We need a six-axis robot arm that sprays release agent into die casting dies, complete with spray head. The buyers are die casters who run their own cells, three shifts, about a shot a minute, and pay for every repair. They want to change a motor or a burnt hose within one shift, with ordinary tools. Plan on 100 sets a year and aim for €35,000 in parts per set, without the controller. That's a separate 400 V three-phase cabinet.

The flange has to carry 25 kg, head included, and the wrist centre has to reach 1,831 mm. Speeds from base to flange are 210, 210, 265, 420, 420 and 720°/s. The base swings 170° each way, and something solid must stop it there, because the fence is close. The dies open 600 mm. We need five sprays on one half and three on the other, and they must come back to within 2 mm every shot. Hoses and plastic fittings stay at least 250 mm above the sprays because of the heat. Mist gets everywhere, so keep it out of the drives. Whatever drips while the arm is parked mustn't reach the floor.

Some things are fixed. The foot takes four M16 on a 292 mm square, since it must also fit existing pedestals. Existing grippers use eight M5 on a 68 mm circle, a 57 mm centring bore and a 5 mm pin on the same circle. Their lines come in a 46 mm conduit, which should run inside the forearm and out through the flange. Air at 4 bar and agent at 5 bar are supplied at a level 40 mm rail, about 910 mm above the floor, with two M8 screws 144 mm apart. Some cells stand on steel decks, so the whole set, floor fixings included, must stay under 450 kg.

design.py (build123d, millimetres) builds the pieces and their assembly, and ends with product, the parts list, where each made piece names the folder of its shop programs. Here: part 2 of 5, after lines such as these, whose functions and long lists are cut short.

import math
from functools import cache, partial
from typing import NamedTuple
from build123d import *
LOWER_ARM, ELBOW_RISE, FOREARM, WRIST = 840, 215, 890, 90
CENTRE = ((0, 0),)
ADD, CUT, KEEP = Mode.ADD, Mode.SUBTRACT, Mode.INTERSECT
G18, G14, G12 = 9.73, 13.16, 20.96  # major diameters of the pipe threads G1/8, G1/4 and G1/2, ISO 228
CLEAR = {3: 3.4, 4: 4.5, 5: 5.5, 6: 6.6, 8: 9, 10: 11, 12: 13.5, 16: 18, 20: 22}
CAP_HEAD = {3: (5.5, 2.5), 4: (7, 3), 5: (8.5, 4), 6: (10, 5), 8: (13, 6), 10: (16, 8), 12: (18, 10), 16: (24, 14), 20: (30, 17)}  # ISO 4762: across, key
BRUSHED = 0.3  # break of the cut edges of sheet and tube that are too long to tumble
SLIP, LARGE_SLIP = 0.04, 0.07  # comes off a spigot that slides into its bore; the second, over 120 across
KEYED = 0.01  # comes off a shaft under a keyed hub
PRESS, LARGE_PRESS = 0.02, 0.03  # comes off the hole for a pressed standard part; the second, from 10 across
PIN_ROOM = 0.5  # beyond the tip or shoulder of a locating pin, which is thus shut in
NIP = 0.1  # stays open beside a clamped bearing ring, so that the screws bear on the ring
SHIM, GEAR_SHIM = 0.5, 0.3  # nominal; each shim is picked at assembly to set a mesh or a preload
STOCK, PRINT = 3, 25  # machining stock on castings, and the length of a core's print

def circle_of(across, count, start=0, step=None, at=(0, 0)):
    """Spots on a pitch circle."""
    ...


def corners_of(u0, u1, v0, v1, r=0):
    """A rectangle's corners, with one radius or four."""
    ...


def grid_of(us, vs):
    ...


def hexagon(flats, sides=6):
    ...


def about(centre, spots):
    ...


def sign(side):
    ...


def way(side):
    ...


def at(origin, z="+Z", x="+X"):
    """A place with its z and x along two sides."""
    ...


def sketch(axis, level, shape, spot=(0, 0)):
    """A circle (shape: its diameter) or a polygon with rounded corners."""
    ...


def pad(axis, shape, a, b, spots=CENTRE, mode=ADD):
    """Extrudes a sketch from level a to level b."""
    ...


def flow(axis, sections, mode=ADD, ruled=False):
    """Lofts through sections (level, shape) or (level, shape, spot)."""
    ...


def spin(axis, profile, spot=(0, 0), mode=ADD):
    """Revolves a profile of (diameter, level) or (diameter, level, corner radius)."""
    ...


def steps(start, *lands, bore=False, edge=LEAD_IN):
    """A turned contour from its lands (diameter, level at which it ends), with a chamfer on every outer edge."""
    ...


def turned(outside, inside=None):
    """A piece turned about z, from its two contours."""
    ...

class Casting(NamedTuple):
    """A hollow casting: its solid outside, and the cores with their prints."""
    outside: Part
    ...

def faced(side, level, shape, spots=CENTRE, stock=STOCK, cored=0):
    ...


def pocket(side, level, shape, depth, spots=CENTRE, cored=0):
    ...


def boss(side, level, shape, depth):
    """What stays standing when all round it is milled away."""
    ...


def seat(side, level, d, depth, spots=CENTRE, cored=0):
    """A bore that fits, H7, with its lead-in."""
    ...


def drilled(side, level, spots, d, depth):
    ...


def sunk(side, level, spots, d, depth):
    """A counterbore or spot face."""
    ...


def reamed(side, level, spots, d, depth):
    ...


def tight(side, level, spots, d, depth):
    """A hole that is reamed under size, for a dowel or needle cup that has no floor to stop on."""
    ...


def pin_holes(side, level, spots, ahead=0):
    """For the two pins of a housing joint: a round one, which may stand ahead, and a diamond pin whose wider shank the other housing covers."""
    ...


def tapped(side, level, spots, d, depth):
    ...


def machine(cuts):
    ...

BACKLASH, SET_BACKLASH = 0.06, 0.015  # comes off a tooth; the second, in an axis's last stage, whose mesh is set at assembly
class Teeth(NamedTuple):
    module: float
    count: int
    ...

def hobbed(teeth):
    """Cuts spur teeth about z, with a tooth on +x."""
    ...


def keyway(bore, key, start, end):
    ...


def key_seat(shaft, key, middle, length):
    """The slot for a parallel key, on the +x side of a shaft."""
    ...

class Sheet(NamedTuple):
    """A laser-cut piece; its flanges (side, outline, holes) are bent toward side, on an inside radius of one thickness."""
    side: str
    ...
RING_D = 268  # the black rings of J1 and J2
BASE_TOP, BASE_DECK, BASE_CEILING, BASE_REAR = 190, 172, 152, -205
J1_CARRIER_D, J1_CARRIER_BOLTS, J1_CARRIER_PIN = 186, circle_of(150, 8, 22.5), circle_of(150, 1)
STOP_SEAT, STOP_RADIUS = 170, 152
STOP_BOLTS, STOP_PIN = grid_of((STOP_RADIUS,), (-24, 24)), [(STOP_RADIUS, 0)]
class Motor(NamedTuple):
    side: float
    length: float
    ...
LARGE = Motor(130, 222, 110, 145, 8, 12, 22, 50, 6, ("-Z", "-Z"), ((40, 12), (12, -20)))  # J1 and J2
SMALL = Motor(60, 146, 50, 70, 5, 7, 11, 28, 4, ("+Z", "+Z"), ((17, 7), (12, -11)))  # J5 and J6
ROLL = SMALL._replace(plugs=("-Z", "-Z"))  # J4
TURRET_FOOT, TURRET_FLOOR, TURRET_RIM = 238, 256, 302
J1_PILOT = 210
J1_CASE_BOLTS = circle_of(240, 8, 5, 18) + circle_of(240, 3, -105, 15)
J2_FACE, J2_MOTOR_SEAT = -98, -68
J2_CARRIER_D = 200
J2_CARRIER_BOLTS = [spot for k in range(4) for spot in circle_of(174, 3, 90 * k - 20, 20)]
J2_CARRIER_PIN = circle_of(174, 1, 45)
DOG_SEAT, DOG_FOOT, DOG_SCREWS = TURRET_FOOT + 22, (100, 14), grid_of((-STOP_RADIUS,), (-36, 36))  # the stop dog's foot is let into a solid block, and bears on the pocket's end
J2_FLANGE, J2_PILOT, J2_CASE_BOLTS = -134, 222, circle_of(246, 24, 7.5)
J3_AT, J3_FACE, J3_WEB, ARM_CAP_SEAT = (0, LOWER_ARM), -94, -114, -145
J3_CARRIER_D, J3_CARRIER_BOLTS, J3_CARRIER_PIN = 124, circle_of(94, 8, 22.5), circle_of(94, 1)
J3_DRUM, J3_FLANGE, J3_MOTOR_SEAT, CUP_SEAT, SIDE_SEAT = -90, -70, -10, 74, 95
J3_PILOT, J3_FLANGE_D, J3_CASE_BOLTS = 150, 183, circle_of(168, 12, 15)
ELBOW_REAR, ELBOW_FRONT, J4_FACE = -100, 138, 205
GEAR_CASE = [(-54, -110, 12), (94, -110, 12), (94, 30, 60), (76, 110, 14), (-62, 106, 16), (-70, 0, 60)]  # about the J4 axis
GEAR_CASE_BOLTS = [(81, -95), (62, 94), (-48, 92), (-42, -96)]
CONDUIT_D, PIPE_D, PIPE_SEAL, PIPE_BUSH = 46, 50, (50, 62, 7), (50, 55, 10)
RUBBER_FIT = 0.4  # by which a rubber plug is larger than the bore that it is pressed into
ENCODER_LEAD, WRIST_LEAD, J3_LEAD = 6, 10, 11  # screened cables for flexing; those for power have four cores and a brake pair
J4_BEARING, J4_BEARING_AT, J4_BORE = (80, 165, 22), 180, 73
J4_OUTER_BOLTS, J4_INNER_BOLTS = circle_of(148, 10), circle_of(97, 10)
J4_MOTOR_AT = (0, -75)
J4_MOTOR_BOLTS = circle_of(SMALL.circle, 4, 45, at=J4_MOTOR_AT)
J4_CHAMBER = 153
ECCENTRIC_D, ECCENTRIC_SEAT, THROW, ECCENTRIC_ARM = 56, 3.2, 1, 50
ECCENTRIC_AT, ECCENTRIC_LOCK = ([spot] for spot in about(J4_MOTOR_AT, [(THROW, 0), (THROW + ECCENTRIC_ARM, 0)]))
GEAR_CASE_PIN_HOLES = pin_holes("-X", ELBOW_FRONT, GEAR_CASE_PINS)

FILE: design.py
GEAR_CASE_CUTS = [
    faced("-X", ELBOW_FRONT, corners_of(-104, 106, -122, 122, 12)),
    pocket("-X", ELBOW_FRONT, 86, 6, cored=82),
    seat("-X", ELBOW_FRONT, ECCENTRIC_D, ECCENTRIC_SEAT, ECCENTRIC_AT),
    pocket("-X", ELBOW_FRONT, [(12, -15, 4.5), (61, -25, 4.5), (61, 25, 4.5), (12, 15, 4.5)], ECCENTRIC_SEAT, ECCENTRIC_AT),  # room of the arm
    tapped("-X", ELBOW_FRONT + ECCENTRIC_SEAT, ECCENTRIC_LOCK, 5, 11),
    sunk("-X", ELBOW_FRONT, [J4_MOTOR_AT], 34, 39),
    sunk("-X", ELBOW_FRONT, J4_OUTER_BOLTS, 10, 18),
    tapped("-X", ELBOW_FRONT, J4_MOTOR_BOLTS, 5, 10),
    GEAR_CASE_PIN_HOLES[0],
    faced("+X", J4_FACE, 182, cored=154),
    seat("+X", J4_FACE, J4_BEARING[1], J4_FACE - J4_BEARING_AT, cored=128),
    pocket("+X", J4_BEARING_AT, 134, J4_BEARING_AT - J4_CHAMBER, cored=82),
    seat("+X", J4_CHAMBER, 100, 10, cored=82),
    drilled("+X", J4_BEARING_AT, J4_OUTER_BOLTS, CLEAR[5], 27),
    sunk("+X", J4_FACE, GEAR_CASE_BOLTS, 15, 10),
    pocket("+X", J4_FACE, corners_of(-9, 20, -10, 36, 6.5), 10, GEAR_CASE_BOLTS[:1]),
    drilled("+X", J4_FACE - 10, GEAR_CASE_BOLTS, CLEAR[8], 58),
]
J4_PORT_FACE, J4_PORTS = -88.5, grid_of((166,), (-22, 22))  # grease inlet and outlet
GEAR_CASE_DRILLINGS = [tapped("-Y", J4_PORT_FACE - 2, J4_PORTS, 6, 10), drilled("-Y", J4_PORT_FACE + 9, J4_PORTS, 4, 18), GEAR_CASE_PIN_HOLES[1]]


@cache
def gear_case_casting():
    with BuildPart() as case:
        pad("X", GEAR_CASE, ELBOW_FRONT - STOCK, J4_FACE - 3)
        fillet(case.edges().group_by(Axis.X)[-1], 5)
        flow("Y", [(86, corners_of(166, J4_FACE - 2, -20, 18, 4)), (98, corners_of(174, J4_FACE - 3, -14, 12, 3))])  # pad of the zero mark
        spin("X", [(0, ELBOW_FRONT - STOCK), (184, ELBOW_FRONT - STOCK), (184, J4_FACE - 1, 2), (178, J4_FACE - 1), (178, J4_FACE + STOCK), (0, J4_FACE + STOCK)])
        spin("X", [(0, 130), (82, 130), (82, J4_CHAMBER + 2), (130, J4_CHAMBER + 2), (130, J4_BEARING_AT + STOCK), (159, J4_BEARING_AT + STOCK), (159, 220), (0, 220)], mode=CUT)
    return case.part


def make_gear_case():
    with BuildPart() as case:
        add(gear_case_casting())
        machine(GEAR_CASE_CUTS + GEAR_CASE_DRILLINGS)
    return case.part


# ---------------------------------------------------------------- forearm and wrist

FOREARM_D, MOUTH_D, FOREARM_WALL = 156, 138, 7
FOREARM_ROOT, FOREARM_MOUTH, WRIST_JOINT = 224, 590, 660
FOREARM_SIDE, JOINT_SIDE, FOREARM_CLIP, SLEEVE_SEAT = -143, -145, (451, 0), 117
BULKHEAD = (465, 470)  # closes the motor room round the through pipe
PIPE_SCREW, PIPE_SCREW_SEAT = [(486, 0)], -39.3
HATCH_FACE, HATCH, HATCH_WINDOW, HATCH_SCREWS = FOREARM_SIDE - 2, corners_of(464, 590, -50, 50, 7), corners_of(476, 578, -37, 37, 10), grid_of((471, 583), (-43, 0, 43)) + grid_of((527,), (-43, 43))  # over the wrist motors' plugs
BIG_SEAL = (125, 140, 8)
J4_INNER_FACE = J4_BEARING_AT + J4_BEARING[2]
WRIST_BOLTS = [(-92, 69), (-33, -38), (-33, 0), (-33, 38), (-51, -69), (-51, 69), (JOINT_SIDE + 8, 0)]
WRIST_PINS, WRIST_PIN_AHEAD = grid_of((-74,), (-69, 69)), 2  # the round pin stands further out than the diamond pin, and enters first
MOTOR_Y, TRAIN_Z = -81, 31  # the J5 train lies below the axis, the J6 train above
WRIST_MOTORS = grid_of((MOTOR_Y,), (-TRAIN_Z, TRAIN_Z))
WRIST_MOTOR_BOLTS = [spot for motor in WRIST_MOTORS for spot in circle_of(SMALL.circle, 4, 45, at=motor)]
MOTOR_PLATE_PINS = [(26, -13), (26, 13)]  # about a motor
MOTOR_PLATE_ROOM = [(u, v, 4.5) for u, v in ((31.5, -31.5), (31.5, 31.5), (-38.5, 31.5), (-56, 18), (-56, -18), (-38.5, -31.5))]  # about a motor
WRIST_MOTOR_PINS = [spot for motor in WRIST_MOTORS for spot in about(motor, MOTOR_PLATE_PINS)]
WRIST_MODULE, WRIST_TEETH = 1, ((22, 32), (30, 30))  # pinion and gear of J5 and of J6
SHAFTS = [(MOTOR_Y - WRIST_MODULE * sum(pair) / 2, z) for pair, z in zip(WRIST_TEETH, (-TRAIN_Z, TRAIN_Z))]
KEEPER_SCREWS = circle_of(43, 4, 45)  # about a shaft
SPUR_FLOOR, CASE_FACE, CASE_BACK = 683, -61, -126
SHAFT_BEARING, PINION_BEARING, PINION_WEB = (15, 35, 11.75), (18, 24, 16), (812, 837)  # a pair of 30202, face to face, and an HK1816 close behind the teeth
SHAFT_BEARING_FLOOR, SPUR_CHAMBER_END = SPUR_FLOOR + 2 * (SHAFT_BEARING[2] + SHIM), 712
WRIST_BEARING, J5_BEARING_AT, J6_BEARING_AT = (70, 100, 13), -74, -54
BEARING_SHOULDER, HYPOID_FLOOR = 92, J5_BEARING_AT - WRIST_BEARING[2] - 8  # bore of all that clamps a wrist bearing's outer ring; 8 of solid metal stand behind that of J5
J5_AT = (FOREARM, 0)
RETAINER_SCREWS = circle_of(108, 12, 15)
CASE_COVER = [(716, -62, 6), (826, -81, 60), (953, -81, 76), (953, 64, 63), (716, 58, 6)]
CASE_COVER_SCREWS = [(723, -55), (723, 52), (824, -72), (824, 54), (885, 58), (947.5, -6), (882, -75)]
FLANGE_NIPPLE, CASE_GATE, INNER_WALL = [(-37, -49)], (824, 0), -26
GREASE_WAYS = grid_of((WRIST_JOINT + 5,), (FLANGE_NIPPLE[0][1], -FLANGE_NIPPLE[0][1]))  # in from the nipple, and out
CASE_TOP, HYPOID_INLET, CASE_BOTTOM, HYPOID_OUTLET = 69, [(854, -104)], -93, [(866, -103)]  # grease passes both hypoid meshes on its way across their chamber


def bulge(outer, half, inner=INNER_WALL, r=8):
    """Section of the forearm's right side, which holds the wrist motors."""
    return [(inner, 14 - half, r / 2), (inner, half - 14, r / 2), (inner - 22, half, r), (outer + 33, half, r), (outer, half - 26, r), (outer, 26 - half, r), (outer + 33, -half, r), (inner - 22, -half, r)]


FOREARM_CUTS = [
    faced("+X", WRIST_JOINT, corners_of(JOINT_SIDE - 12, -14, -92, 92, 12)),
    tapped("+X", WRIST_JOINT, WRIST_BOLTS, 6, 14),
    pocket("+X", WRIST_JOINT, MOTOR_PLATE_ROOM, 22, WRIST_MOTORS),
    reamed("+X", WRIST_JOINT, WRIST_PINS, 6, 10 + WRIST_PIN_AHEAD),
    faced("-X", J4_INNER_FACE - 6, 90, stock=2, cored=60),
    boss("-X", J4_INNER_FACE - 6, J4_BEARING[0] - SLIP, 6),
    boss("-X", J4_INNER_FACE, 110, 2),
    boss("-X", J4_INNER_FACE + 2, SLEEVE_SEAT - SLIP, FOREARM_ROOT - J4_INNER_FACE - 2),
    tapped("-X", J4_INNER_FACE, J4_INNER_BOLTS, 5, 15),
    faced("-Y", HATCH_FACE, corners_of(459, 595, -55, 55, 11)),
    tapped("-Y", HATCH_FACE, HATCH_SCREWS, 4, 11),
    sunk("-Y", PIPE_SCREW_SEAT - 2, PIPE_SCREW, 16, 2),
]
FOREARM_BELLY, BELLY_THREADS = -76, [(493, -66), (632, -72)]  # for dress clamps
FOREARM_DRILLINGS = [tapped("-Y", FOREARM_SIDE, [FOREARM_CLIP], 6, 10), tapped("-Z", FOREARM_BELLY, BELLY_THREADS, 5, 6), tapped("-Y", PIPE_SCREW_SEAT, PIPE_SCREW, 5, 16)]


@cache
def forearm_casting():
    bore, mouth, side = FOREARM_D - 2 * FOREARM_WALL, MOUTH_D - 2 * FOREARM_WALL, FOREARM_SIDE + FOREARM_WALL
    room = lambda outer, half, inner, r=9: [(inner, -half, r), (inner, half, r), (outer + 26, half, 8), (outer, half - 19, 8), (outer, 19 - half, 8), (outer + 26, -half, 8)]
    with BuildPart() as arm:
        spin("X", [(0, J4_INNER_FACE - 8), (84, J4_INNER_FACE - 8), (84, J4_INNER_FACE - 2), (129, J4_INNER_FACE - 2), (129, FOREARM_ROOT - 2), (FOREARM_D, FOREARM_ROOT - 2),
                   (MOUTH_D, FOREARM_MOUTH, 3), (0, FOREARM_MOUTH)])
        flow("X", [(250, bulge(-66, 50, 20)), (370, bulge(-110, 74, -10, 14)), (440, bulge(FOREARM_SIDE, 76, -12, 14)), (FOREARM_MOUTH - 4, bulge(FOREARM_SIDE, 76, -12, 14))], ruled=True)
        flow("X", [(FOREARM_MOUTH - 4, bulge(FOREARM_SIDE, 76, r=14)), (636, bulge(JOINT_SIDE, 76)), (WRIST_JOINT + STOCK, bulge(JOINT_SIDE, 76))], ruled=True)
        flow("Y", [(64, corners_of(FOREARM_ROOT + 1, 282, 4, 36, 4)), (82, corners_of(FOREARM_ROOT + 1, 268, 9, 29, 3))])  # lug of the zero mark
        flow("Y", [(10, corners_of(440, 512, -72, -58, 4)), (36, corners_of(446, 506, -68, -59, 3))])  # pad for a dress clamp
        pad("Y", HATCH, HATCH_FACE - STOCK, FOREARM_SIDE + 4)
    with BuildPart() as cores:
        spin("X", [(0, 170), (J4_BORE, 170), (J4_BORE, FOREARM_ROOT + 2, 3), (bore, FOREARM_ROOT + 12, 8), (mouth, FOREARM_MOUTH + 1), (mouth, FOREARM_MOUTH + PRINT), (0, FOREARM_MOUTH + PRINT)])
        pad("Y", corners_of(BULKHEAD[0], 700, -90, 90), -100, INNER_WALL, mode=CUT)  # the wall beside the motors stays
        pad("X", FOREARM_D, *BULKHEAD, mode=CUT)
        flow("X", [(280, room(-70, 48, -10)), (370, room(-103, 67, -27)), (440, room(side, 69, -30)), (468, room(side, 69, -33)), (580, room(side, 69, -34)), (610, room(side, 66, -36, 14)),
                   (638, room(side - 1, 65, -39, 8)), (642, room(side + 1, 60, -39, 8)), (WRIST_JOINT + PRINT, room(side + 1, 60, -39, 8))], ruled=True)
        pad("X", corners_of(-41, INNER_WALL - 1, -31, 31, 6), BULKHEAD[0], BULKHEAD[1] + 13, mode=CUT)
        pad("Y", 14, PIPE_SCREW_SEAT - 2, INNER_WALL - 2, PIPE_SCREW, CUT)
        pad("X", PIPE_D + 18, BULKHEAD[1], BULKHEAD[1] + 7)  # room of the grommet
        pad("X", PIPE_D + 6, *BULKHEAD)
        pad("X", corners_of(-5, 7, -7, 7, 5), 630, WRIST_JOINT + STOCK, WRIST_BOLTS[-1:], CUT)  # boss of the outer screw
        pad("Z", 14, FOREARM_BELLY, FOREARM_BELLY + 12, BELLY_THREADS, CUT)
        pad("Y", HATCH_WINDOW, HATCH_FACE - PRINT, FOREARM_SIDE + 10)
    return Casting(arm.part, cores.part)


def make_forearm():
    with BuildPart() as arm:
        add(forearm_casting().part)
        machine(FOREARM_CUTS + FOREARM_DRILLINGS)
    return arm.part


WRIST_PIN_HOLES = pin_holes("-X", WRIST_JOINT, WRIST_PINS, WRIST_PIN_AHEAD)
WRIST_CASE_CUTS = [
    faced("-Y", CASE_BACK, 36, [CASE_GATE], stock=22),  # the stub of the sprue
    faced("-Y", CASE_BACK, corners_of(SPUR_CHAMBER_END + 1, 975, -110, 90, 11)),
    pocket("-Y", CASE_BACK, 104, HYPOID_FLOOR - CASE_BACK, [J5_AT], cored=84),  # room of the hypoid rings
    pocket("-Y", HYPOID_FLOOR, BEARING_SHOULDER, 9, [J5_AT], cored=84),
    tapped("-Y", CASE_BACK, CASE_COVER_SCREWS, 4, 9),
    faced("+Y", CASE_FACE, 166, [J5_AT], cored=130),
    seat("+Y", CASE_FACE, BIG_SEAL[1], 8, [J5_AT], cored=130),
    pocket("+Y", CASE_FACE - 8, 132, 5 + NIP, [J5_AT], cored=84),
    seat("+Y", J5_BEARING_AT - NIP, WRIST_BEARING[1], WRIST_BEARING[2] - NIP, [J5_AT], cored=84),
    tapped("+Y", J5_BEARING_AT - NIP, about(J5_AT, RETAINER_SCREWS), 4, 11),
    faced("-X", WRIST_JOINT, corners_of(JOINT_SIDE - 12, -14, -92, 92, 12)),
    pocket("-X", WRIST_JOINT, corners_of(-52, 19, -20, 20, 8.5), SPUR_FLOOR - WRIST_JOINT, WRIST_MOTORS),
    seat("-X", SPUR_FLOOR, SHAFT_BEARING[1], SHAFT_BEARING_FLOOR - SPUR_FLOOR, SHAFTS),
    drilled("-X", SHAFT_BEARING_FLOOR, SHAFTS, 25, 22),
    tight("-X", PINION_WEB[0], SHAFTS, PINION_BEARING[1], 27),
    drilled("-X", WRIST_JOINT, WRIST_BOLTS, CLEAR[6], 40),
    WRIST_PIN_HOLES[0],
]
WRIST_CASE_DRILLINGS = [
    tapped("-X", WRIST_JOINT, WRIST_MOTOR_BOLTS, 5, 12),
    reamed("-X", WRIST_JOINT, WRIST_MOTOR_PINS, 4, 6 + PIN_ROOM),
    WRIST_PIN_HOLES[1],
    tapped("-X", SPUR_FLOOR, [spot for shaft in SHAFTS for spot in about(shaft, KEEPER_SCREWS)], 4, 9),
    tapped("+X", WRIST_JOINT + 14, FLANGE_NIPPLE, 6, 6.5),
    drilled("+Y", INNER_WALL, GREASE_WAYS, 4, 38.5),
    tapped("+Y", INNER_WALL, GREASE_WAYS, 5, 6.5),
    tapped("+Z", CASE_TOP, HYPOID_INLET, 6, 8), drilled("+Z", CASE_TOP - 8, HYPOID_INLET, 4, 11),
    tapped("-Z", CASE_BOTTOM, HYPOID_OUTLET, 6, 13),
]


@cache
def wrist_case_casting():
    nose = lambda less: [(680, -58, 1), (826, 1.4 * less - 100, 60), (966 - less, 1.4 * less - 100, 57 + 1.5 * less), (966 - less, 77 - less, 76 - less), (680, 58, 1)]
    hollow = lambda rear, low, less: [(rear, low, 6), (PINION_WEB[0], less - 87, 8), (PINION_WEB[0], 59 - less, 8), (rear, 51, 6)]
    with BuildPart() as band:  # raised over the top of the nose
        spin("Y", [(100, -86), (157, -86, 2), (157, -73, 2), (100, -73)], J5_AT)
        pad("Y", corners_of(FOREARM - 60, FOREARM + 90, 13, 90), -90, -70, mode=KEEP)
    with BuildPart() as case:
        flow("Y", [(CASE_FACE - 1, nose(2)), (CASE_FACE - 4, nose(0)), (-86, nose(0)), (-91, nose(5)), (-108, nose(6)), (-113, nose(11)), (CASE_BACK - STOCK, nose(13))], ruled=True)
        pad("Y", 150, J5_BEARING_AT, CASE_FACE + STOCK, [J5_AT])  # boss of the seal
        add(band.part)
        pad("X", corners_of(-78, -67, -64, -40, 2), 950, 967.5)  # pad of the zero mark
        pad("X", bulge(JOINT_SIDE, 76), WRIST_JOINT - STOCK, WRIST_JOINT + 14)
        pad("X", corners_of(MOTOR_Y - 57, MOTOR_Y + 30, -61, 61, 8), WRIST_JOINT, 700)  # spur gear chamber
        pad("X", corners_of(MOTOR_Y - 55, -100, -56, 56, 8), 700, SPUR_CHAMBER_END)
        pad("Z", 14, 56, CASE_TOP, HYPOID_INLET)
        pad("X", 15, WRIST_JOINT + 14, SPUR_CHAMBER_END + 1, WRIST_BOLTS[-1:], CUT)
    with BuildPart() as cores:
        pad("X", corners_of(-47, 16, -17, 17, 14), WRIST_JOINT - PRINT, SPUR_FLOOR - STOCK, WRIST_MOTORS)
        pad("X", 30, WRIST_JOINT, SHAFT_BEARING_FLOOR - STOCK, SHAFTS)
        pad("Y", [(731, -52, 8), (PINION_WEB[0], -68, 8), (PINION_WEB[0], 51, 8), (731, 48, 8)], CASE_BACK - PRINT, -69)
        pad("Y", corners_of(721, 741, -45, 45, 6), CASE_BACK - PRINT, -69)
        pad("Y", hollow(692, -53, 0), -84, -69)  # leaves even walls under the cover's rim
        pad("Y", hollow(721, -55, 7), -106, -84)
        pad("Y", [(790, -72, 6), (829, -83, 8), (829, -50, 8), (790, -50, 6)], -106, -76)
        pad("Y", [(PINION_WEB[1], -83, 8), (900, -83, 40), (922, -66, 4), (862, -62, 30), (PINION_WEB[1], -46, 4)], -108, -80)
        pad("Y", corners_of(PINION_WEB[1], FOREARM + 51, -68, 51, (6, 62, 50, 6)), CASE_BACK - PRINT, HYPOID_FLOOR - 2)
        pad("Y", [(870, -80), (903, -80, 30), (930, -56, 10), (930, -30), (870, -30)], -108, HYPOID_FLOOR - 2)
        spin("Y", [(0, CASE_FACE + PRINT), (134, CASE_FACE + PRINT), (134, -67), (128, -67), (128, -72), (BEARING_SHOULDER - 2 * STOCK, -72), (BEARING_SHOULDER - 2 * STOCK, -105), (0, -105)], J5_AT)
    return Casting(case.part, cores.part)


def make_wrist_case():
    with BuildPart() as case:
        add(wrist_case_casting().part)
        machine(WRIST_CASE_CUTS + WRIST_CASE_DRILLINGS)
    return case.part


BARREL_TOP, BARREL_FOOT = -32, -70
BARREL = [(60, 0, 80), (57, 30, 40), (27, 61, 4), (-27, 61, 4), (-57, 30, 40), (-60, 0, 80)]  # its outline, from the ear round to the ear
EAR_D, EAR_FACE, EAR_SEAT, EAR_BACK = 138, -34, -41.5, -60
EAR_BOLTS = circle_of(114, 8, 27, 18)
GEAR_ROOM_D, GEAR_ROOM, LINER_D, LINER_SEAT = 97, -38.5, 105, J6_BEARING_AT + 3.5
BORE_SEAL, SEAL_BOSS_TOP = (60, 70, 7), -28  # shuts the mitre gears off from the conduit's way
CAP_SCREWS = circle_of(114, 8, 22.5)
WRIST_NIPPLE, BARREL_SCREWS, EAR_DIMPLES = [(38, -44)], grid_of((-16, 16), (52,)), [(18, 35), (8, 38)]

WRIST_HOUSING_CUTS = [
    faced("-Z", BARREL_FOOT, corners_of(-72, 72, -74, 74, 12)),
    seat("-Z", BARREL_FOOT, LINER_D, LINER_SEAT - BARREL_FOOT, cored=88),
    pocket("-Z", LINER_SEAT, GEAR_ROOM_D, GEAR_ROOM - LINER_SEAT, cored=56),
    seat("-Z", GEAR_ROOM, *BORE_SEAL[1:], cored=56),
    tapped("-Z", BARREL_FOOT, CAP_SCREWS, 4, 12),
    faced("-Y", EAR_BACK, corners_of(-82, 82, -84, 82, 12)),
    seat("-Y", EAR_BACK, GEAR_ROOM_D, GEAR_ROOM - EAR_BACK),
    drilled("-Y", EAR_BACK, EAR_BOLTS, CLEAR[5], 27),
    sunk("+Y", EAR_FACE, EAR_BOLTS, 11, EAR_FACE - EAR_SEAT),
]
WRIST_HOUSING_DRILLINGS = [tapped("+X", 52, WRIST_NIPPLE, 6, 8), drilled("+X", 44, WRIST_NIPPLE, 3, 18), tapped("+Z", BARREL_TOP, BARREL_SCREWS, 5, 9), drilled("+Y", EAR_FACE, EAR_DIMPLES, 3, 0.3)]


@cache
def wrist_housing_casting():
    with BuildPart() as housing:
        pad("Z", [(-58, EAR_BACK - STOCK), (58, EAR_BACK - STOCK), *BARREL], BARREL_FOOT - STOCK, BARREL_TOP)
        fillet(housing.edges().group_by(Axis.Z)[-1].filter_by(lambda e: e.center().Y > EAR_BACK), 2.5)
        spin("Y", [(0, EAR_BACK - STOCK), (EAR_D, EAR_BACK - STOCK), (EAR_D, EAR_FACE, 5), (0, EAR_FACE)])
        for x in (-58, 50):  # gussets
            pad("X", [(-40, 14), (-33, 14), (-18, -36), (-40, -36)], x, x + 8)
        pad("X", 14, 30, 52, WRIST_NIPPLE)
        spin("Z", [(0, BARREL_TOP - 1), (84, BARREL_TOP - 1), (77, SEAL_BOSS_TOP, 2), (0, SEAL_BOSS_TOP)])
        spin("Z", [(0, -80), (92, -80), (92, GEAR_ROOM - 2), (BORE_SEAL[0] + 4, GEAR_ROOM - 2), (BORE_SEAL[0] + 4, -20), (0, -20)], mode=CUT)
        pad("Y", 92, -70, GEAR_ROOM - 2, mode=CUT)
    return housing.part


def make_wrist_housing():
    with BuildPart() as housing:
        add(wrist_housing_casting())
        machine(WRIST_HOUSING_CUTS + WRIST_HOUSING_DRILLINGS)
    return housing.part


# ---------------------------------------------------------------- standard parts

BUTTON_HEAD = {3: (5.7, 1.65, 2), 4: (7.6, 2.2, 2.5), 5: (9.5, 2.75, 3), 6: (10.5, 3.3, 4), 8: (14, 4.4, 5)}  # ISO 7380: across, high, key
PLUGS = {12: (15, 30), 17: (19, 38), 23: (26, 48), 40: (44, 58)}  # thread: across, long
PLUG_AMPERES = {17: 14, 23: 30, 40: 70}
CORD, GROOVE = 2, (2.8, 1.6)  # O-ring cord; width and depth of its groove


def shank_of(d, length):
    tip = min(0.12 * d, 0.6)
    return [(0, -length), (d - 2 * tip, -length), (d, tip - length), (d, 0)]


@cache
def make_cap_screw(d, length):
    head, key = CAP_HEAD[d]
    with BuildPart() as screw:
        spin("Z", shank_of(d, length) + [(head, 0), (head, 0.9 * d), (head - 0.2 * d, d), (0, d)])
        pad("Z", hexagon(key), 0.45 * d, d, mode=CUT)
    return screw.part


@cache
def make_button_screw(d, length):
    head, high, key = BUTTON_HEAD[d]
    with BuildPart() as screw:
        spin("Z", shank_of(d, length) + [(head, 0), (head, 0.2 * high), (0.75 * head, high, high), (0, high)])
        pad("Z", hexagon(key), 0.3 * high, 2 * high, mode=CUT)
    return screw.part

def make_set_screw(d, length):
    with BuildPart() as screw:
        spin("Z", shank_of(d, length) + [(0, 0)])
        pad("Z", hexagon(d / 2), -0.4 * d, 0, mode=CUT)
    return screw.part


def make_pin(d, length):
    with BuildPart() as pin:
        turned(steps(0, (d, length), edge=d / 10))
    return pin.part


def make_diamond_pin(d, length, shank_d, shank):
    """Beyond its round shank it is relieved along x, and bears on two lands of a third of its diameter."""
    with BuildPart() as pin:
        turned(steps(0, (shank_d + PRESS, shank - PIN_ROOM), (0.8 * d, shank), (d - 0.02, length), edge=d / 10))  # shank p6, undercut, and head f7, for H7 holes
        for s in (-1, 1):
            pad("Z", [(s * 0.15 * d, d / 2), (s * 0.42 * d, 0), (s * 0.15 * d, -d / 2), (s * d, -d / 2), (s * d, d / 2)], shank, length, mode=CUT)
    return pin.part


def make_ring(bore, d, length):
    """Washers, stand-offs and bonded seals."""
    with BuildPart() as ring:
        spin("Z", corners_of(bore, d, 0, length))
    return ring.part


GROMMET_FLANGE = 2


def make_grommet(bore, hole, panel, lip):
    with BuildPart() as grommet:
        with Locations((0, 0, GROMMET_FLANGE / 2), (0, 0, -panel - GROMMET_FLANGE / 2)):
            Cylinder(hole / 2 + lip, GROMMET_FLANGE)
        fillet(grommet.edges(), 0.4 * GROMMET_FLANGE)
        with Locations((0, 0, -panel / 2)):
            Cylinder(hole / 2, panel)
            Cylinder(bore / 2, panel + 2 * GROMMET_FLANGE, mode=CUT)
        fillet(grommet.edges().filter_by(GeomType.CIRCLE).filter_by(lambda e: abs(e.radius - bore / 2) < 0.01), 0.2 * GROMMET_FLANGE)
    return grommet.part


CLINCH_HOLE, CLINCH_T, LUG_T, LUG_END = 5.4, 2, 1, (16, 0, 2.2)
TOOTHED_WASHER = {4: (4.3, 8, 0.5), 6: (6.4, 11, 0.7)}  # DIN 6797 A, drawn pressed flat and without its teeth


def make_clinch_nut():
    with BuildPart() as nut:
        spin("Z", [(4, -0.9), (CLINCH_HOLE, -0.9), (CLINCH_HOLE, 0), (7.9, 0), (7.9, CLINCH_T), (4, CLINCH_T)])
    return nut.part


def make_ring_terminal(d):
    with BuildPart() as lug:
        spin("Z", corners_of(d + 0.4, 2 * d, 0, LUG_T))
        pad("Z", corners_of(d - 1, 9, -1.5, 1.5), 0, LUG_T)
        pad("X", 4, 7, LUG_END[0], [LUG_END[1:]])
    return lug.part


def make_key(width, length):
    with BuildPart() as key:
        pad("Z", corners_of(-length / 2, length / 2, -width / 2, width / 2, width / 2), 0, width)
    return key.part


def make_o_ring(bore, cord):
    with BuildPart() as ring:
        Torus((bore + cord) / 2, cord / 2)
    return ring.part


def grooved(side, level, bore):
    """The groove for an O-ring in an end face."""
    spin("Z", corners_of(bore + CORD - GROOVE[0], bore + CORD + GROOVE[0], level, level - sign(side) * GROOVE[1]), mode=CUT)


def make_shaft_seal(d, outside, width):
    """Its lip is at the upper end."""
    with BuildPart() as seal:
        spin("Z", [(d + 2, 0), (outside, 0), (outside, width), (outside - 3, width), (outside - 3, 2), (d + 5, 2), (d + 5, width - 1), (d + 2, width - 1), (d, width - 2.5), (d, width - 3), (d + 2, 2)])
    return seal.part


def make_bearing_ring(d, land, width, holes):
    """One ring of a bearing, from its fitted diameter d to the land between the rings; the rollers are a ridge."""
    face, ridge = land + (0.1 if d > land else 0), width / 5
    with BuildPart() as ring:
        spin("Z", steps(0, (d, width), bore=d < land, edge=0.3) + [(face, width), (face, width / 2 + ridge), (face + 2 * ridge, width / 2), (face, width / 2 - ridge), (face, 0)])
        if holes:
            pad("Z", CLEAR[5], 0, width, holes, CUT)
    return ring.part


CONE_INSET = 0.75  # of a 30202's inner ring, behind the back of its outer ring


def make_taper_cup():
    with BuildPart() as cup:
        spin("Z", steps(0, (SHAFT_BEARING[1], 10), edge=0.3) + [(31.5, 10), (27, 0)])
    return cup.part


def make_taper_cone():
    """The inner ring with its rollers."""
    with BuildPart() as cone:
        spin("Z", steps(CONE_INSET, (SHAFT_BEARING[0], SHAFT_BEARING[2]), bore=True, edge=0.3) + [(24, SHAFT_BEARING[2]), (31.4, 10), (27.8, 2), (21, 2), (21, CONE_INSET)])
    return cone.part


def make_eye_bolt():
    with BuildPart() as eye:  # DIN 580 M16; its ring stands lengthwise, so that the hood lifts past it
        spin("Z", shank_of(16, 27) + [(35, 0), (35, 6), (20, 12), (0, 12)])
        with Locations(at((0, 0, 31.5), "+Y")):
            Torus(24.5, 6.9)
    return eye.part


def make_grease_nipple():
    with BuildPart() as nipple:  # DIN 71412 A
        spin("Z", shank_of(6, 5.5) + [(6, 4), (4.4, 6), (6.5, 8, 1), (4, 10.5), (0, 10.5)])
        pad("Z", hexagon(7), 0, 3)
    return nipple.part


def make_plug(d):
    across, long = PLUGS[d]
    with BuildPart() as plug:
        spin("Z", shank_of(d, 7) + [(across, 0), (across, 10), (across - 2, 10), (across - 2, long - 10), (across - 6, long), (0, long)])
    return plug.part


def make_panel_socket(d):
    with BuildPart() as socket:
        turned(steps(-14, (d, 0), (d + 1, 16), (d + 8, 34), edge=1))
        pad("Z", hexagon(d + 7), 0, 4)
    return socket.part


def make_air_bulkhead():
    with BuildPart() as union:
        turned(steps(-14, (16, 0), (17, 20)), steps(-14, (6, 20), bore=True))
        pad("Z", hexagon(21), 0, 14)
    return union.part


def make_nut(d, across, high):
    with BuildPart() as nut:
        pad("Z", hexagon(across), 0, high)
        pad("Z", d, 0, high, mode=CUT)
    return nut.part


# ---------------------------------------------------------------- servo motors
# The flange lies on z = 0, the shaft points down and the sockets stand on +x.

PILOT_LENGTH, RUNNING = 3, 0.1


def stack_of(m):
    """Where the stator and the brake end."""
    return round(0.64 * m.length), round(0.85 * m.length)


def sockets_of(m):
    """Thread and place of the socket for power and brake, and of the encoder's."""
    sockets = []
    for (d, sideways), end, side in zip(m.sockets, (stack_of(m)[0], m.length - 3), m.plugs):
        half = (PLUGS[d][0] + 1) / 2
        middle = Vector(m.side / 2 + half, sideways, end - half)
        sockets.append((d, at(middle + way(side) * half, side, "+Y"), middle, half))
    return sockets


def socket(m, number):
    d, mouth, middle, half = sockets_of(m)[number]
    pad("Z", corners_of(0.27 * m.side, middle.X + half, middle.Y - half, middle.Y + half, 2), middle.Z - half, middle.Z + half)
    extrude(mouth * sketch("Z", 0, d), -9, mode=CUT)


def socket_thread(m, number):
    d, mouth, *_ = sockets_of(m)[number]
    return [{"male": False, "d": d, "pitch": 1, "from": mouth.position, "to": (mouth * Pos(0, 0, -9)).position}]


def motor_key_seat(m):
    length = {22: 28, 19: 25, 11: 16}[m.shaft]
    return key_seat(m.shaft, m.key, 2 + length / 2 - m.reach, length)


def shaft_end_of(m):
    return [tapped("-Z", -m.reach, CENTRE, 6, 16)] * (m.shaft > 12)


@cache
def make_stator(m):
    end = stack_of(m)[0]
    with BuildPart() as stator:
        turned(steps(-PILOT_LENGTH, (m.pilot - SLIP, 1)))
        pad("Z", corners_of(-m.side / 2, m.side / 2, -m.side / 2, m.side / 2, m.side / 15), 0, m.flange)
        pad("Z", hexagon(m.side, 8), m.flange, end)
        socket(m, 0)
        spin("Z", [(0, -4), (m.shaft + RUNNING, -4), (m.shaft + RUNNING, 20), (m.side / 2 + 1, 20), (m.side / 2 + 1, end - 10), (m.shaft + RUNNING, end - 10), (m.shaft + RUNNING, end), (0, end)], mode=CUT)
        pad("Z", CLEAR[m.screw], 0, m.flange, circle_of(m.circle, 4, 45), CUT)
        if m is LARGE:
            grooved("-Z", 0, MOTOR_O_RING)
    return stator.part


@cache
def make_rotor(m):
    with BuildPart() as rotor:
        turned(steps(-m.reach, (m.shaft, 20 + RUNNING), (m.side / 2, stack_of(m)[0] - 10 - RUNNING), (m.shaft, m.length - 12)))
        machine([motor_key_seat(m), *shaft_end_of(m)])
    return rotor.part


@cache
def make_brake(m):
    with BuildPart() as brake:
        pad("Z", hexagon(m.side - 1, 8), *stack_of(m))
        pad("Z", m.shaft + RUNNING, *stack_of(m), mode=CUT)
    return brake.part


@cache
def make_encoder(m):
    start, d = stack_of(m)[1], max(0.7 * m.side, 56)
    with BuildPart() as encoder:
        spin("Z", [(m.shaft + 1, start), (d, start), (d, m.length, 3), (0, m.length), (0, m.length - 11), (m.shaft + 1, m.length - 11)])
        socket(m, 1)
    return encoder.part


# ---------------------------------------------------------------- reducers
# A carrier is centred in its link by its spigot and clocked by one diamond pin; the friction under its screws carries the torque.

MOTOR_O_RING = 116
J1_CASE_TOP, J1_TUBE_D, J1_TUBE_BOLTS, CENTRE_GEAR_BOLTS = 243, 70, circle_of(86, 3), circle_of(86, 6)
J1_INPUT_D, J1_INPUT_TOP = 100, 249
J2_RING, J3_RING = J2_FLANGE + 15, J3_FLANGE - 12  # the faces under the ring screws
J1_FILLER, J2_NIPPLE = [(0, 214)], [(0, J2_FLANGE + 7.5)]


class Reducer(NamedTuple):
    carrier: tuple  # its start and lands
    bore: list
    case: list
    wall: float  # level at which the case's end wall lies on the carrier
    hole: float  # in that wall, for the input
    carrier_cuts: list  # the pin's hole comes first
    case_cuts: list
    o_rings: tuple  # (side, level, bore) on the carrier and on the case


J1_REDUCER = Reducer((BASE_DECK, (J1_CARRIER_D - LARGE_SLIP, 200), (200, 215), (J1_CARRIER_D, 226)), steps(BASE_DECK, (J1_TUBE_D + 2, 199), (J1_INPUT_D + RUNNING, 226), bore=True),
                     steps(BASE_TOP + 1, (RING_D, TURRET_FOOT), (J1_PILOT - LARGE_SLIP, J1_CASE_TOP), edge=1), 226, J1_INPUT_D,
                     [reamed("-Z", BASE_DECK, J1_CARRIER_PIN, 10, 12), tapped("-Z", BASE_DECK, J1_CARRIER_BOLTS, 12, 24), tapped("-Z", BASE_DECK, J1_TUBE_BOLTS, 5, 10)],
                     [tapped("+Z", TURRET_FOOT, J1_CASE_BOLTS, 10, 20), tapped("-Y", -RING_D / 2, J1_FILLER, 6, 8)], (("-Z", BASE_DECK, 75), ("+Z", TURRET_FOOT, 216)))
J2_REDUCER = Reducer((-170, (194, -132), (204, -121), (194, -99.5), (J2_CARRIER_D - LARGE_SLIP, J2_FACE + 4)), steps(-170, (41, J2_FACE + 4), bore=True),
                     steps(-177, (212, -144), (J2_PILOT - LARGE_SLIP, J2_FLANGE), (RING_D, J2_RING), (226, -100), edge=1), -170, 41,
                     [reamed("+Z", J2_FACE + 4, [(x, -z) for x, z in J2_CARRIER_PIN], 10, 12), tapped("+Z", J2_FACE + 4, J2_CARRIER_BOLTS, 10, 22)],
                     [drilled("+Z", J2_RING, J2_CASE_BOLTS, CLEAR[8], 15), tapped("+X", RING_D / 2, J2_NIPPLE, 6, 8)], (("+Z", J2_FACE + 4, 130), ("-Z", J2_FLANGE, 226)))
J3_REDUCER = Reducer((J3_FACE - 4, (J3_CARRIER_D - LARGE_SLIP, -80), (136, -72), (J3_CARRIER_D, -38)), steps(J3_FACE - 4, (33, -38), bore=True),
                     steps(J3_FACE + 2, (J3_PILOT, J3_RING), (J3_FLANGE_D, J3_FLANGE), (J3_PILOT - LARGE_SLIP, -60), (140, -31), edge=1), -38, 33,
                     [reamed("-Z", J3_FACE - 4, J3_CARRIER_PIN, 10, 12), tapped("-Z", J3_FACE - 4, J3_CARRIER_BOLTS, 10, 22)],
                     [drilled("-Z", J3_RING, J3_CASE_BOLTS, CLEAR[6], 12)], (("-Z", J3_FACE - 4, 60), ("+Z", J3_FLANGE, 153)))
J1_INPUT = (200, (J1_INPUT_D, 231), (J1_INPUT_D + 8, 237), (J1_INPUT_D - SLIP, J1_INPUT_TOP))
J1_INPUT_CUTS = [tapped("+Z", J1_INPUT_TOP, CENTRE_GEAR_BOLTS, 5, 12)]


def room_for(start, *lands):
    """Cuts the room in which a turned part runs."""
    for d, end in lands:
        pad("Z", d + RUNNING, start - RUNNING, end + RUNNING, mode=CUT)
        start = end


def make_reducer_carrier(r):
    with BuildPart() as carrier:
        turned(steps(*r.carrier), r.bore)
        grooved(*r.o_rings[0])
        machine(r.carrier_cuts)
    return carrier.part


def make_reducer_case(r):
    with BuildPart() as case:
        turned(r.case, steps(r.case[0][1], (r.hole + RUNNING, r.case[-1][1]), bore=True))
        room_for(*r.carrier)
        if r is J1_REDUCER:
            room_for(*J1_INPUT)
        grooved(*r.o_rings[1])
        machine(r.case_cuts)
    return case.part


def make_j1_input():
    with BuildPart() as sleeve:
        turned(steps(*J1_INPUT), steps(J1_INPUT[0], (J1_TUBE_D + 2, J1_INPUT_TOP), bore=True))
        machine(J1_INPUT_CUTS)
    return sleeve.part


def make_input_gear(m, d, length):
    """The sun gear of a reducer, keyed on the motor's shaft and drawn on by a screw."""
    with BuildPart() as gear:
        turned(steps(-length, (d, -8)), steps(-length, (11, 8 - length), (CLEAR[6], -m.reach), (m.shaft, -8), bore=True))
        keyway(m.shaft, m.key, -m.reach, -8)
    return gear.part


GEARBOX_LENGTH, GEARBOX_SHAFT, GEARBOX_SHOULDER, GEARBOX_END = 75, 16, -4, -31
GEARBOX_OUTPUT, GEARBOX_INPUT = (GEARBOX_END, (GEARBOX_SHAFT - KEYED, GEARBOX_SHOULDER), (20, 14), (40, 30)), (30.5, (20, 44), (26, 52), (20, GEARBOX_LENGTH - 5))
GEARBOX_KEY, GEARBOX_CUTS = key_seat(GEARBOX_SHAFT, 5, -17.5, 25)._replace(stock=0.5), [tapped("-Z", GEARBOX_END, CENTRE, 6, 14)]


def make_gearbox_housing():
    with BuildPart() as housing:
        turned(steps(-PILOT_LENGTH, (ROLL.pilot - SLIP, 1)))
        pad("Z", corners_of(-ROLL.side / 2, ROLL.side / 2, -ROLL.side / 2, ROLL.side / 2, 4), 0, GEARBOX_LENGTH)
        room_for(*GEARBOX_OUTPUT)
        room_for(*GEARBOX_INPUT)
        pad("Z", 19, 20, GEARBOX_LENGTH, mode=CUT)
        machine([seat("+Z", GEARBOX_LENGTH, ROLL.pilot, 4), drilled("+Z", GEARBOX_LENGTH, circle_of(ROLL.circle, 4, 45), CLEAR[5], GEARBOX_LENGTH)])
    return housing.part


def make_gearbox_output():
    with BuildPart() as carrier:
        turned(steps(*GEARBOX_OUTPUT))
        machine([GEARBOX_KEY, *GEARBOX_CUTS])
    return carrier.part


def make_gearbox_input():
    bottom = GEARBOX_LENGTH - ROLL.reach
    with BuildPart() as sun:
        turned(steps(*GEARBOX_INPUT))
        pad("Z", ROLL.shaft, bottom, GEARBOX_LENGTH, mode=CUT)
        keyway(ROLL.shaft, ROLL.key, bottom, GEARBOX_LENGTH)
    return sun.part


HYPOID_D, HYPOID_PINION_D, HYPOID_RATIO = 100, 14, 40
SPUR_FACE, SHAFT_SEAT = WRIST_JOINT + 8, 12
CONE_FACES = SPUR_FLOOR + SHIM + CONE_INSET, SHAFT_BEARING_FLOOR - SHIM - CONE_INSET
SHAFT_KEY, SHAFT_CUTS = key_seat(SHAFT_SEAT, 4, SPUR_FACE + 8, 12), [tapped("-Z", SPUR_FACE + 0.3, CENTRE, 5, 14)]
J5_RING_FACE, J6_RING_FACE = SHAFTS[0][0] + HYPOID_PINION_D / 2 + 0.3, SHAFTS[1][0] - HYPOID_PINION_D / 2 - 0.3
HUB_END, HUB_BORE, J5_RING_WEB, J5_RING_BOLTS, J5_RING_PIN = -89, 41, J5_RING_FACE + 5, circle_of(58, 6), circle_of(58, 1, 30)
CROSS_END = CASE_BACK + 9
SPLINE = Teeth(1, 22, CROSS_END + 0.3, -100, 0)  # involute, tight on its flanks


def make_hypoid_pinion():
    """One piece with its shank, on which the needles run."""
    shank = steps(SPUR_FACE + 0.3, (SHAFT_SEAT - KEYED, CONE_FACES[0] + 0.5), (SHAFT_BEARING[0], CONE_FACES[1]), (PINION_BEARING[0], PINION_WEB[1] + 3), edge=0.2)
    with BuildPart() as pinion:
        turned(shank[:-1] + steps(FOREARM - 46, (HYPOID_PINION_D, FOREARM - 24))[1:])
        machine([SHAFT_KEY, *SHAFT_CUTS])
    return pinion.part


def make_j5_hypoid_ring():
    back = J5_BEARING_AT - WRIST_BEARING[2] - GEAR_SHIM
    with BuildPart() as ring:
        turned(steps(J5_RING_FACE, (HYPOID_D, HYPOID_FLOOR - 1), (79, back)), steps(J5_RING_FACE, (68, J5_RING_WEB), (HUB_BORE, HUB_END - GEAR_SHIM - NIP), (WRIST_BEARING[0], back), bore=True, edge=0.2))
        pad("Z", CLEAR[5], J5_RING_FACE, back, J5_RING_BOLTS, CUT)
        pad("Z", 5, HUB_END - 4 - PIN_ROOM, back, J5_RING_PIN, CUT)
    return ring.part


def make_j6_hypoid_ring():
    end = HUB_END - SHIM
    with BuildPart() as broach:
        pad("Z", SPLINE.tip + 0.2, CROSS_END, end)
        hobbed(SPLINE._replace(start=CROSS_END, end=SPLINE.end + 1))
    with BuildPart() as ring:
        turned(steps(CASE_BACK + 1, (HYPOID_D, J6_RING_FACE), (40, CROSS_END + 7), (34, end)), steps(CASE_BACK + 1, (30, CROSS_END), (SPLINE.tip - 4 * SPLINE.module, end), bore=True, edge=0.1))
        add(broach.part, mode=CUT)
    return ring.part


# ---------------------------------------------------------------- fittings

TUBE_D, TUBE_WALL, LIQUID_D = 12, 2, 4
LANCE_WALL = 1  # the straight lances are light, to spare the wrist
ELBOW_REACH, ELBOW_STOP, UNION_LENGTH, UNION_STOP = 31, 12, 42, 19  # compression fittings: ends, and where the tube stops
PUSH_IN = {G14: (16, 21, 17.5, 30, 8), G18: (12, 10, 11, 18, 3)}  # thread: hexagon, body, height of the axis, reach, bore


def make_push_in_elbow(d):
    flats, body, axis, reach, bore = PUSH_IN[d]
    with BuildPart() as elbow:
        spin("Z", shank_of(d, 7) + [(0.9 * body, 0), (0.9 * body, axis + 0.46 * body, 0.3 * body), (0, axis + 0.46 * body)])
        pad("Z", hexagon(flats), 0, 5)
        spin("X", [(0, 0), (0.8 * body, 0), (0.8 * body, 0.35 * reach), (body, 0.42 * reach), (body, reach - 4), (0.7 * body, reach - 4), (0.7 * body, reach - 2),
                   (0.95 * body, reach - 2), (0.95 * body, reach), (0, reach)], (0, axis))
        pad("Z", bore, -7, axis + bore / 2, mode=CUT)
        pad("X", bore - 0.4, 0, reach, [(0, axis)], CUT)
    return elbow.part


CHECK_VALVE_LENGTH = 36


def make_check_valve():
    with BuildPart() as valve:
        turned(steps(-6, (G18, 0), (9, 22), (10, CHECK_VALVE_LENGTH - 3), (8, CHECK_VALVE_LENGTH)), steps(-6, (3, CHECK_VALVE_LENGTH), bore=True))
        pad("Z", hexagon(12), 0, 6)
        pad("Z", hexagon(12), 14, 21)
    return valve.part


def make_tube_elbow():
    with BuildPart() as elbow:
        Box(18, 18, 18)
        fillet(elbow.edges(), 4)
        for axis in "ZX":
            pad(axis, 16, 0, ELBOW_REACH)
            pad(axis, [(*corner, 2) for corner in hexagon(21)], 17, ELBOW_REACH)
        for axis, bore in (("Z", 9), ("X", 8.6)):
            pad(axis, TUBE_D, ELBOW_STOP, ELBOW_REACH, mode=CUT)
            pad(axis, bore, -4.5 * (axis == "Z"), ELBOW_STOP, mode=CUT)
    return elbow.part


def make_union():
    with BuildPart() as union:
        pad("Z", 17, 0, UNION_LENGTH)
        pad("Z", [(*corner, 2) for corner in hexagon(21)], 0, 15)
        pad("Z", [(*corner, 2) for corner in hexagon(25)], 19, UNION_LENGTH)
        spin("Z", [(0, 0), (TUBE_D, 0), (TUBE_D, UNION_STOP), (9, UNION_STOP), (9, UNION_LENGTH - 12), (G14, UNION_LENGTH - 12), (G14, UNION_LENGTH), (0, UNION_LENGTH)], mode=CUT)
    return union.part


SLEEVE_D, SLEEVE_RISE, HARNESS_D, HARNESS_RISE = 48, 57, 32, 20


def make_sleeve_clamp(d, rise, stud, length):
    with BuildPart() as clamp:
        spin("Z", shank_of(stud, length) + [(0, 0)])
        pad("Z", hexagon(2 * stud + 1), 0, rise)
        pad("Y", d + 6, -10, 10, [(0, rise)])
        pad("Z", corners_of(-d / 2 - 16, d / 2 + 16, -9, 9, 4), rise - 3, rise + 3)
        pad("Y", d, -10, 10, [(0, rise)], CUT)
    return clamp.part


CLIP_T = 2
CLIP_EYE = (HARNESS_D / 2 + 8, HARNESS_D / 2 + CLIP_T)


def make_harness_clip():
    with BuildPart() as clip:
        pad("Z", corners_of(-8, CLIP_EYE[0], -7.5, 7.5, (4, 0, 0, 4)), 0, CLIP_T)
        pad("Y", HARNESS_D + 2 * CLIP_T - 0.4, -7.5, 7.5, [CLIP_EYE])
        pad("Y", HARNESS_D - 1, -7.5, 7.5, [CLIP_EYE], CUT)
        pad("Z", CLEAR[6], 0, CLIP_T, mode=CUT)
    return clip.part


VALVE_LENGTH, VALVE_COIL, VALVE_SCREWS, VALVE_O_RING = 50, 62, circle_of(38, 4, 45), 22


def make_solenoid_valve():
    with BuildPart() as valve:
        pad("Z", corners_of(-18, 18, -18, 18, 4), 0, VALVE_LENGTH)
        pad("X", corners_of(-14, 14, 10, 46, 4), 17, VALVE_COIL)
        pad("Z", 12, 0, VALVE_LENGTH, mode=CUT)
        pad("Z", G12, VALVE_LENGTH - 14, VALVE_LENGTH, mode=CUT)
        pad("Z", CLEAR[4], 0, VALVE_LENGTH, VALVE_SCREWS, CUT)
        grooved("-Z", 0, VALVE_O_RING)
    return valve.part


# ---------------------------------------------------------------- J1 gears, cable tube and stop

CENTRE_TEETH = Teeth(2, 78, J1_INPUT_TOP - 2, 265)
CENTRE_GEAR = steps(CENTRE_TEETH.start, (CENTRE_TEETH.tip, CENTRE_TEETH.end)), steps(CENTRE_TEETH.start, (J1_INPUT_D, J1_INPUT_TOP), (J1_TUBE_D + 2, CENTRE_TEETH.end), bore=True)
CENTRE_GEAR_CUTS = [sunk("+Z", CENTRE_TEETH.end, CENTRE_GEAR_BOLTS, 10, 6), drilled("+Z", CENTRE_TEETH.end - 6, CENTRE_GEAR_BOLTS, CLEAR[5], 11)]


def make_centre_gear():
    with BuildPart() as gear:
        turned(*CENTRE_GEAR)
        hobbed(CENTRE_TEETH)
        machine(CENTRE_GEAR_CUTS)
    return gear.part


class Pinion(NamedTuple):
    """A pinion that is keyed on a motor's shaft, with a set screw in its hub."""
    motor: Motor
    teeth: Teeth
    hub: float
    top: float
    screw: int

    @property
    def blank(self):
        return steps(self.teeth.start, (self.teeth.tip, self.teeth.end), (self.hub, self.top)), steps(self.teeth.start, (self.motor.shaft, self.top), bore=True)

    @property
    def cuts(self):
        return [tapped("+Y", self.hub / 2, [(0, (self.teeth.end + self.top) / 2)], self.screw, (self.hub - self.motor.shaft) / 2 + 2.5)]


J1_PINION = Pinion(LARGE, Teeth(2, 22, -LARGE.reach, -30), 38, -16, 5)
J5_PINION, J6_PINION = (Pinion(SMALL, Teeth(WRIST_MODULE, count, -SMALL.reach, -18), 19, -8, 4) for count, _ in WRIST_TEETH)


def make_motor_pinion(p):
    with BuildPart() as pinion:
        turned(*p.blank)
        hobbed(p.teeth)
        keyway(p.motor.shaft, p.motor.key, p.teeth.start, p.top)
        machine(p.cuts)
    return pinion.part


CABLE_TUBE_TOP = 288
CABLE_TUBE = steps(BASE_DECK - 5, (100, BASE_DECK), (J1_TUBE_D + 2 - SLIP, BASE_DECK + 6), (J1_TUBE_D, CABLE_TUBE_TOP), edge=1), steps(BASE_DECK - 5, (60, CABLE_TUBE_TOP), bore=True, edge=1)
CABLE_TUBE_CUTS = [drilled("-Z", BASE_DECK - 5, J1_TUBE_BOLTS, CLEAR[5], 6)]


def make_cable_tube():
    with BuildPart() as tube:
        turned(*CABLE_TUBE)
        machine(CABLE_TUBE_CUTS)
    return tube.part


# The post of the stop block stands the drive's peak torque. In a runaway it bends over, which takes up 1.1 kJ, and is then replaced.
# It yields at 48 kN at most, which dog, turret and base bear without harm.
DOG_SHOULDER = DOG_SEAT - DOG_FOOT[1]
DOG_FLANK = [(10, TURRET_FOOT - 23, 3), (10, TURRET_FOOT - 3, 8), (20, DOG_SHOULDER, 5), (DOG_FOOT[0] / 2, DOG_SHOULDER, 1), (DOG_FOOT[0] / 2, DOG_SEAT, 4)]
STOP_DOG = Sheet("+X", -STOP_RADIUS - 12.5, 25, DOG_FLANK + [(-y, z, r) for y, z, r in DOG_FLANK[::-1]])
STOP_DOG_CUTS = [drilled("-Z", DOG_SHOULDER, DOG_SCREWS, CLEAR[12], DOG_FOOT[1] + 1)]
STOP_FOOT = STOP_SEAT + 16
STOP_BLOCK = Sheet("+X", STOP_RADIUS - 10, 20, [(-34, STOP_SEAT), (34, STOP_SEAT), (34, STOP_FOOT, 2), (14, STOP_FOOT, 2), (14, 232, 3), (-14, 232, 3), (-14, STOP_FOOT, 2), (-34, STOP_FOOT, 2)])
STOP_BLOCK_CUTS = [drilled("+Z", STOP_FOOT, STOP_BOLTS, CLEAR[10], 17), reamed("-Z", STOP_SEAT, STOP_PIN, 12, 11)]


# ---------------------------------------------------------------- J4 gears, seal ring and through pipe

J4_TEETH, J4_PINION_TEETH = Teeth(1.25, 96, 154, 170, SET_BACKLASH), Teeth(1.25, 24, -32, -16, SET_BACKLASH)
J4_HUB_END, J4_SCREW_SEAT = ELBOW_FRONT + 2, 160
J4_GEAR = (steps(J4_HUB_END, (80, J4_TEETH.start), (J4_TEETH.tip, J4_TEETH.end), (110, J4_BEARING_AT), (J4_BEARING[0] - SLIP, J4_BEARING_AT + 6)),
           steps(J4_HUB_END, (J4_BORE, J4_BEARING_AT + 6), bore=True, edge=1))
J4_GEAR_CUTS = [sunk("-Z", J4_TEETH.start, J4_INNER_BOLTS, 10, J4_SCREW_SEAT - J4_TEETH.start), drilled("-Z", J4_SCREW_SEAT, J4_INNER_BOLTS, CLEAR[5], 21)]
J4_PINION = steps(J4_PINION_TEETH.start, (J4_PINION_TEETH.tip, J4_PINION_TEETH.end), (26, GEARBOX_SHOULDER)), steps(J4_PINION_TEETH.start, (GEARBOX_SHAFT, GEARBOX_SHOULDER), bore=True)
# The pipe shuts the conduit's way off from the motors. It runs in a bush in the elbow's back, and the tip of one screw under the hatch makes it turn with the forearm.
# It goes in from behind after the harness, and comes out that way: the wrist motors' plugs pass through J4 while it is out
PIPE_WALL, PIPE_ENDS = 1, (ELBOW_REAR - 12, PIPE_SCREW[0][0] + 8)
PIPE_CUTS = [drilled("-X", -PIPE_D / 2, [(0, PIPE_SCREW[0][0])], CLEAR[5], 2)]
J4_LEADS = {"J6 encoder": (ENCODER_LEAD, 54), "J6 power": (WRIST_LEAD, 78), "J5 encoder": (ENCODER_LEAD, 102), "J5 power": (WRIST_LEAD, 126)}  # each with its angle round the pipe
# The leads are clipped into the guide's notches from its bore, which the pipe then closes
LEAD_GUIDE = Sheet("+Z", J4_BEARING_AT + 6, 12, J4_BEARING[0] + RUBBER_FIT, [(PIPE_D, CENTRE), *[(d, circle_of(PIPE_D + 0.8 * d, 1, turn)) for d, turn in J4_LEADS.values()]])  # squeezed to 10
J4_SEAL_SEAT = FOREARM_ROOT - 2 - BIG_SEAL[2]
SEAL_RING = (steps(J4_INNER_FACE, (J4_BEARING[1] - LARGE_SLIP, J4_FACE + 0.3), (176, J4_SEAL_SEAT), (168, FOREARM_ROOT - 2), edge=1),
             steps(J4_INNER_FACE, (130, J4_SEAL_SEAT), (BIG_SEAL[1], FOREARM_ROOT - 2), bore=True))
SEAL_SLEEVE = steps(J4_INNER_FACE + 2, (BIG_SEAL[0], FOREARM_ROOT), edge=1), steps(J4_INNER_FACE + 2, (SLEEVE_SEAT, FOREARM_ROOT), bore=True)  # the lip runs on it
SEAL_RING_CUTS = [tapped("-Z", J4_INNER_FACE, J4_OUTER_BOLTS, 5, 11)]


def make_j4_gear():
    with BuildPart() as gear:
        turned(*J4_GEAR)
        hobbed(J4_TEETH)
        machine(J4_GEAR_CUTS)
    return gear.part


def make_j4_pinion():
    with BuildPart() as pinion:
        turned(*J4_PINION)
        hobbed(J4_PINION_TEETH)
        keyway(GEARBOX_SHAFT, 5, J4_PINION_TEETH.start, GEARBOX_SHOULDER)
    return pinion.part


def eccentric_blank(stock=0):
    """The ring with its arm, which has a hole for a drift and the slot of the lock screw."""
    r, neck, root = (ECCENTRIC_D - SLIP) / 2 + stock, 8, math.radians(25)
    side = [(-r, r, r), (r * math.tan(math.pi / 4 - root / 2), r, r), ((r - neck * math.sin(root)) / math.cos(root), neck, 3),
            (ECCENTRIC_ARM - 12, neck, 3), (ECCENTRIC_ARM - 6, 14, 3), (ECCENTRIC_ARM + 7, 14, 5)]
    holes = [(ROLL.pilot - 2 * stock, [(-THROW, 0)]), (5, [(ECCENTRIC_ARM - 13, 0)]), (corners_of(-3.3, 2.7, -10.5, 10.5, 3), [(ECCENTRIC_ARM, 0)])]
    return Sheet("+Z", 0, PILOT_LENGTH, side + [(u, -v, k) for u, v, k in side[::-1]], holes)


def make_through_pipe():
    with BuildPart() as pipe:
        spin("Z", corners_of(PIPE_D - 2 * PIPE_WALL, PIPE_D, *PIPE_ENDS))
        chamfer(pipe.edges().filter_by(GeomType.CIRCLE), BRUSHED)
        machine(PIPE_CUTS)
    return pipe.part


def make_seal_sleeve():
    with BuildPart() as sleeve:
        turned(*SEAL_SLEEVE)
    return sleeve.part


def make_seal_ring():
    with BuildPart() as ring:
        turned(*SEAL_RING)
        machine(SEAL_RING_CUTS)
    return ring.part


# ---------------------------------------------------------------- wrist drives

MOTOR_PLATE = Sheet("+Z", 0, 10, [(30, -30, 3), (30, 30, 3), (-38, 30), (-55, 17), (-55, -17), (-38, -30)], [(SMALL.pilot - 4, CENTRE)])
MOTOR_PLATE_CUTS = [seat("-Z", 0, SMALL.pilot, MOTOR_PLATE.t + 0.5, cored=SMALL.pilot - 6), reamed("-Z", 0, MOTOR_PLATE_PINS, 4, MOTOR_PLATE.t + 0.2),
                    drilled("-Z", 0, circle_of(SMALL.circle, 4, 45), CLEAR[5], MOTOR_PLATE.t + 0.2), pocket("+Z", MOTOR_PLATE.t, 16, 3, [(-28.5, 0)])]  # the pocket clears the gear screw's head
J5_TEETH, J6_TEETH = (Teeth(WRIST_MODULE, count, SPUR_FACE, SPUR_FACE + 10) for _, count in WRIST_TEETH)
KEEPER = Sheet("-Z", SPUR_FLOOR, 4, corners_of(-19.5, 19.5, -19.5, 19.5, 5), [(26, CENTRE)])  # takes the hypoid pinion's thrust, 5.5 kN at peak torque
KEEPER_CUTS = [drilled("+Z", SPUR_FLOOR, KEEPER_SCREWS, CLEAR[4], KEEPER.t + 1)]
END_PLATE_T = 4  # hardened: it bridges the gear's bore under the screw's 10 kN, which clamp gear and cones against the pinion's thrust
END_PLATE = steps(0, (18, END_PLATE_T), edge=0.2), [(5.3, 0), (5.3, END_PLATE_T)]
J4_PLATE_T, CROSS_PLATE_T = 3, 3.5  # hardened too: they bridge the bores of the J4 pinion and of the J6 hypoid ring
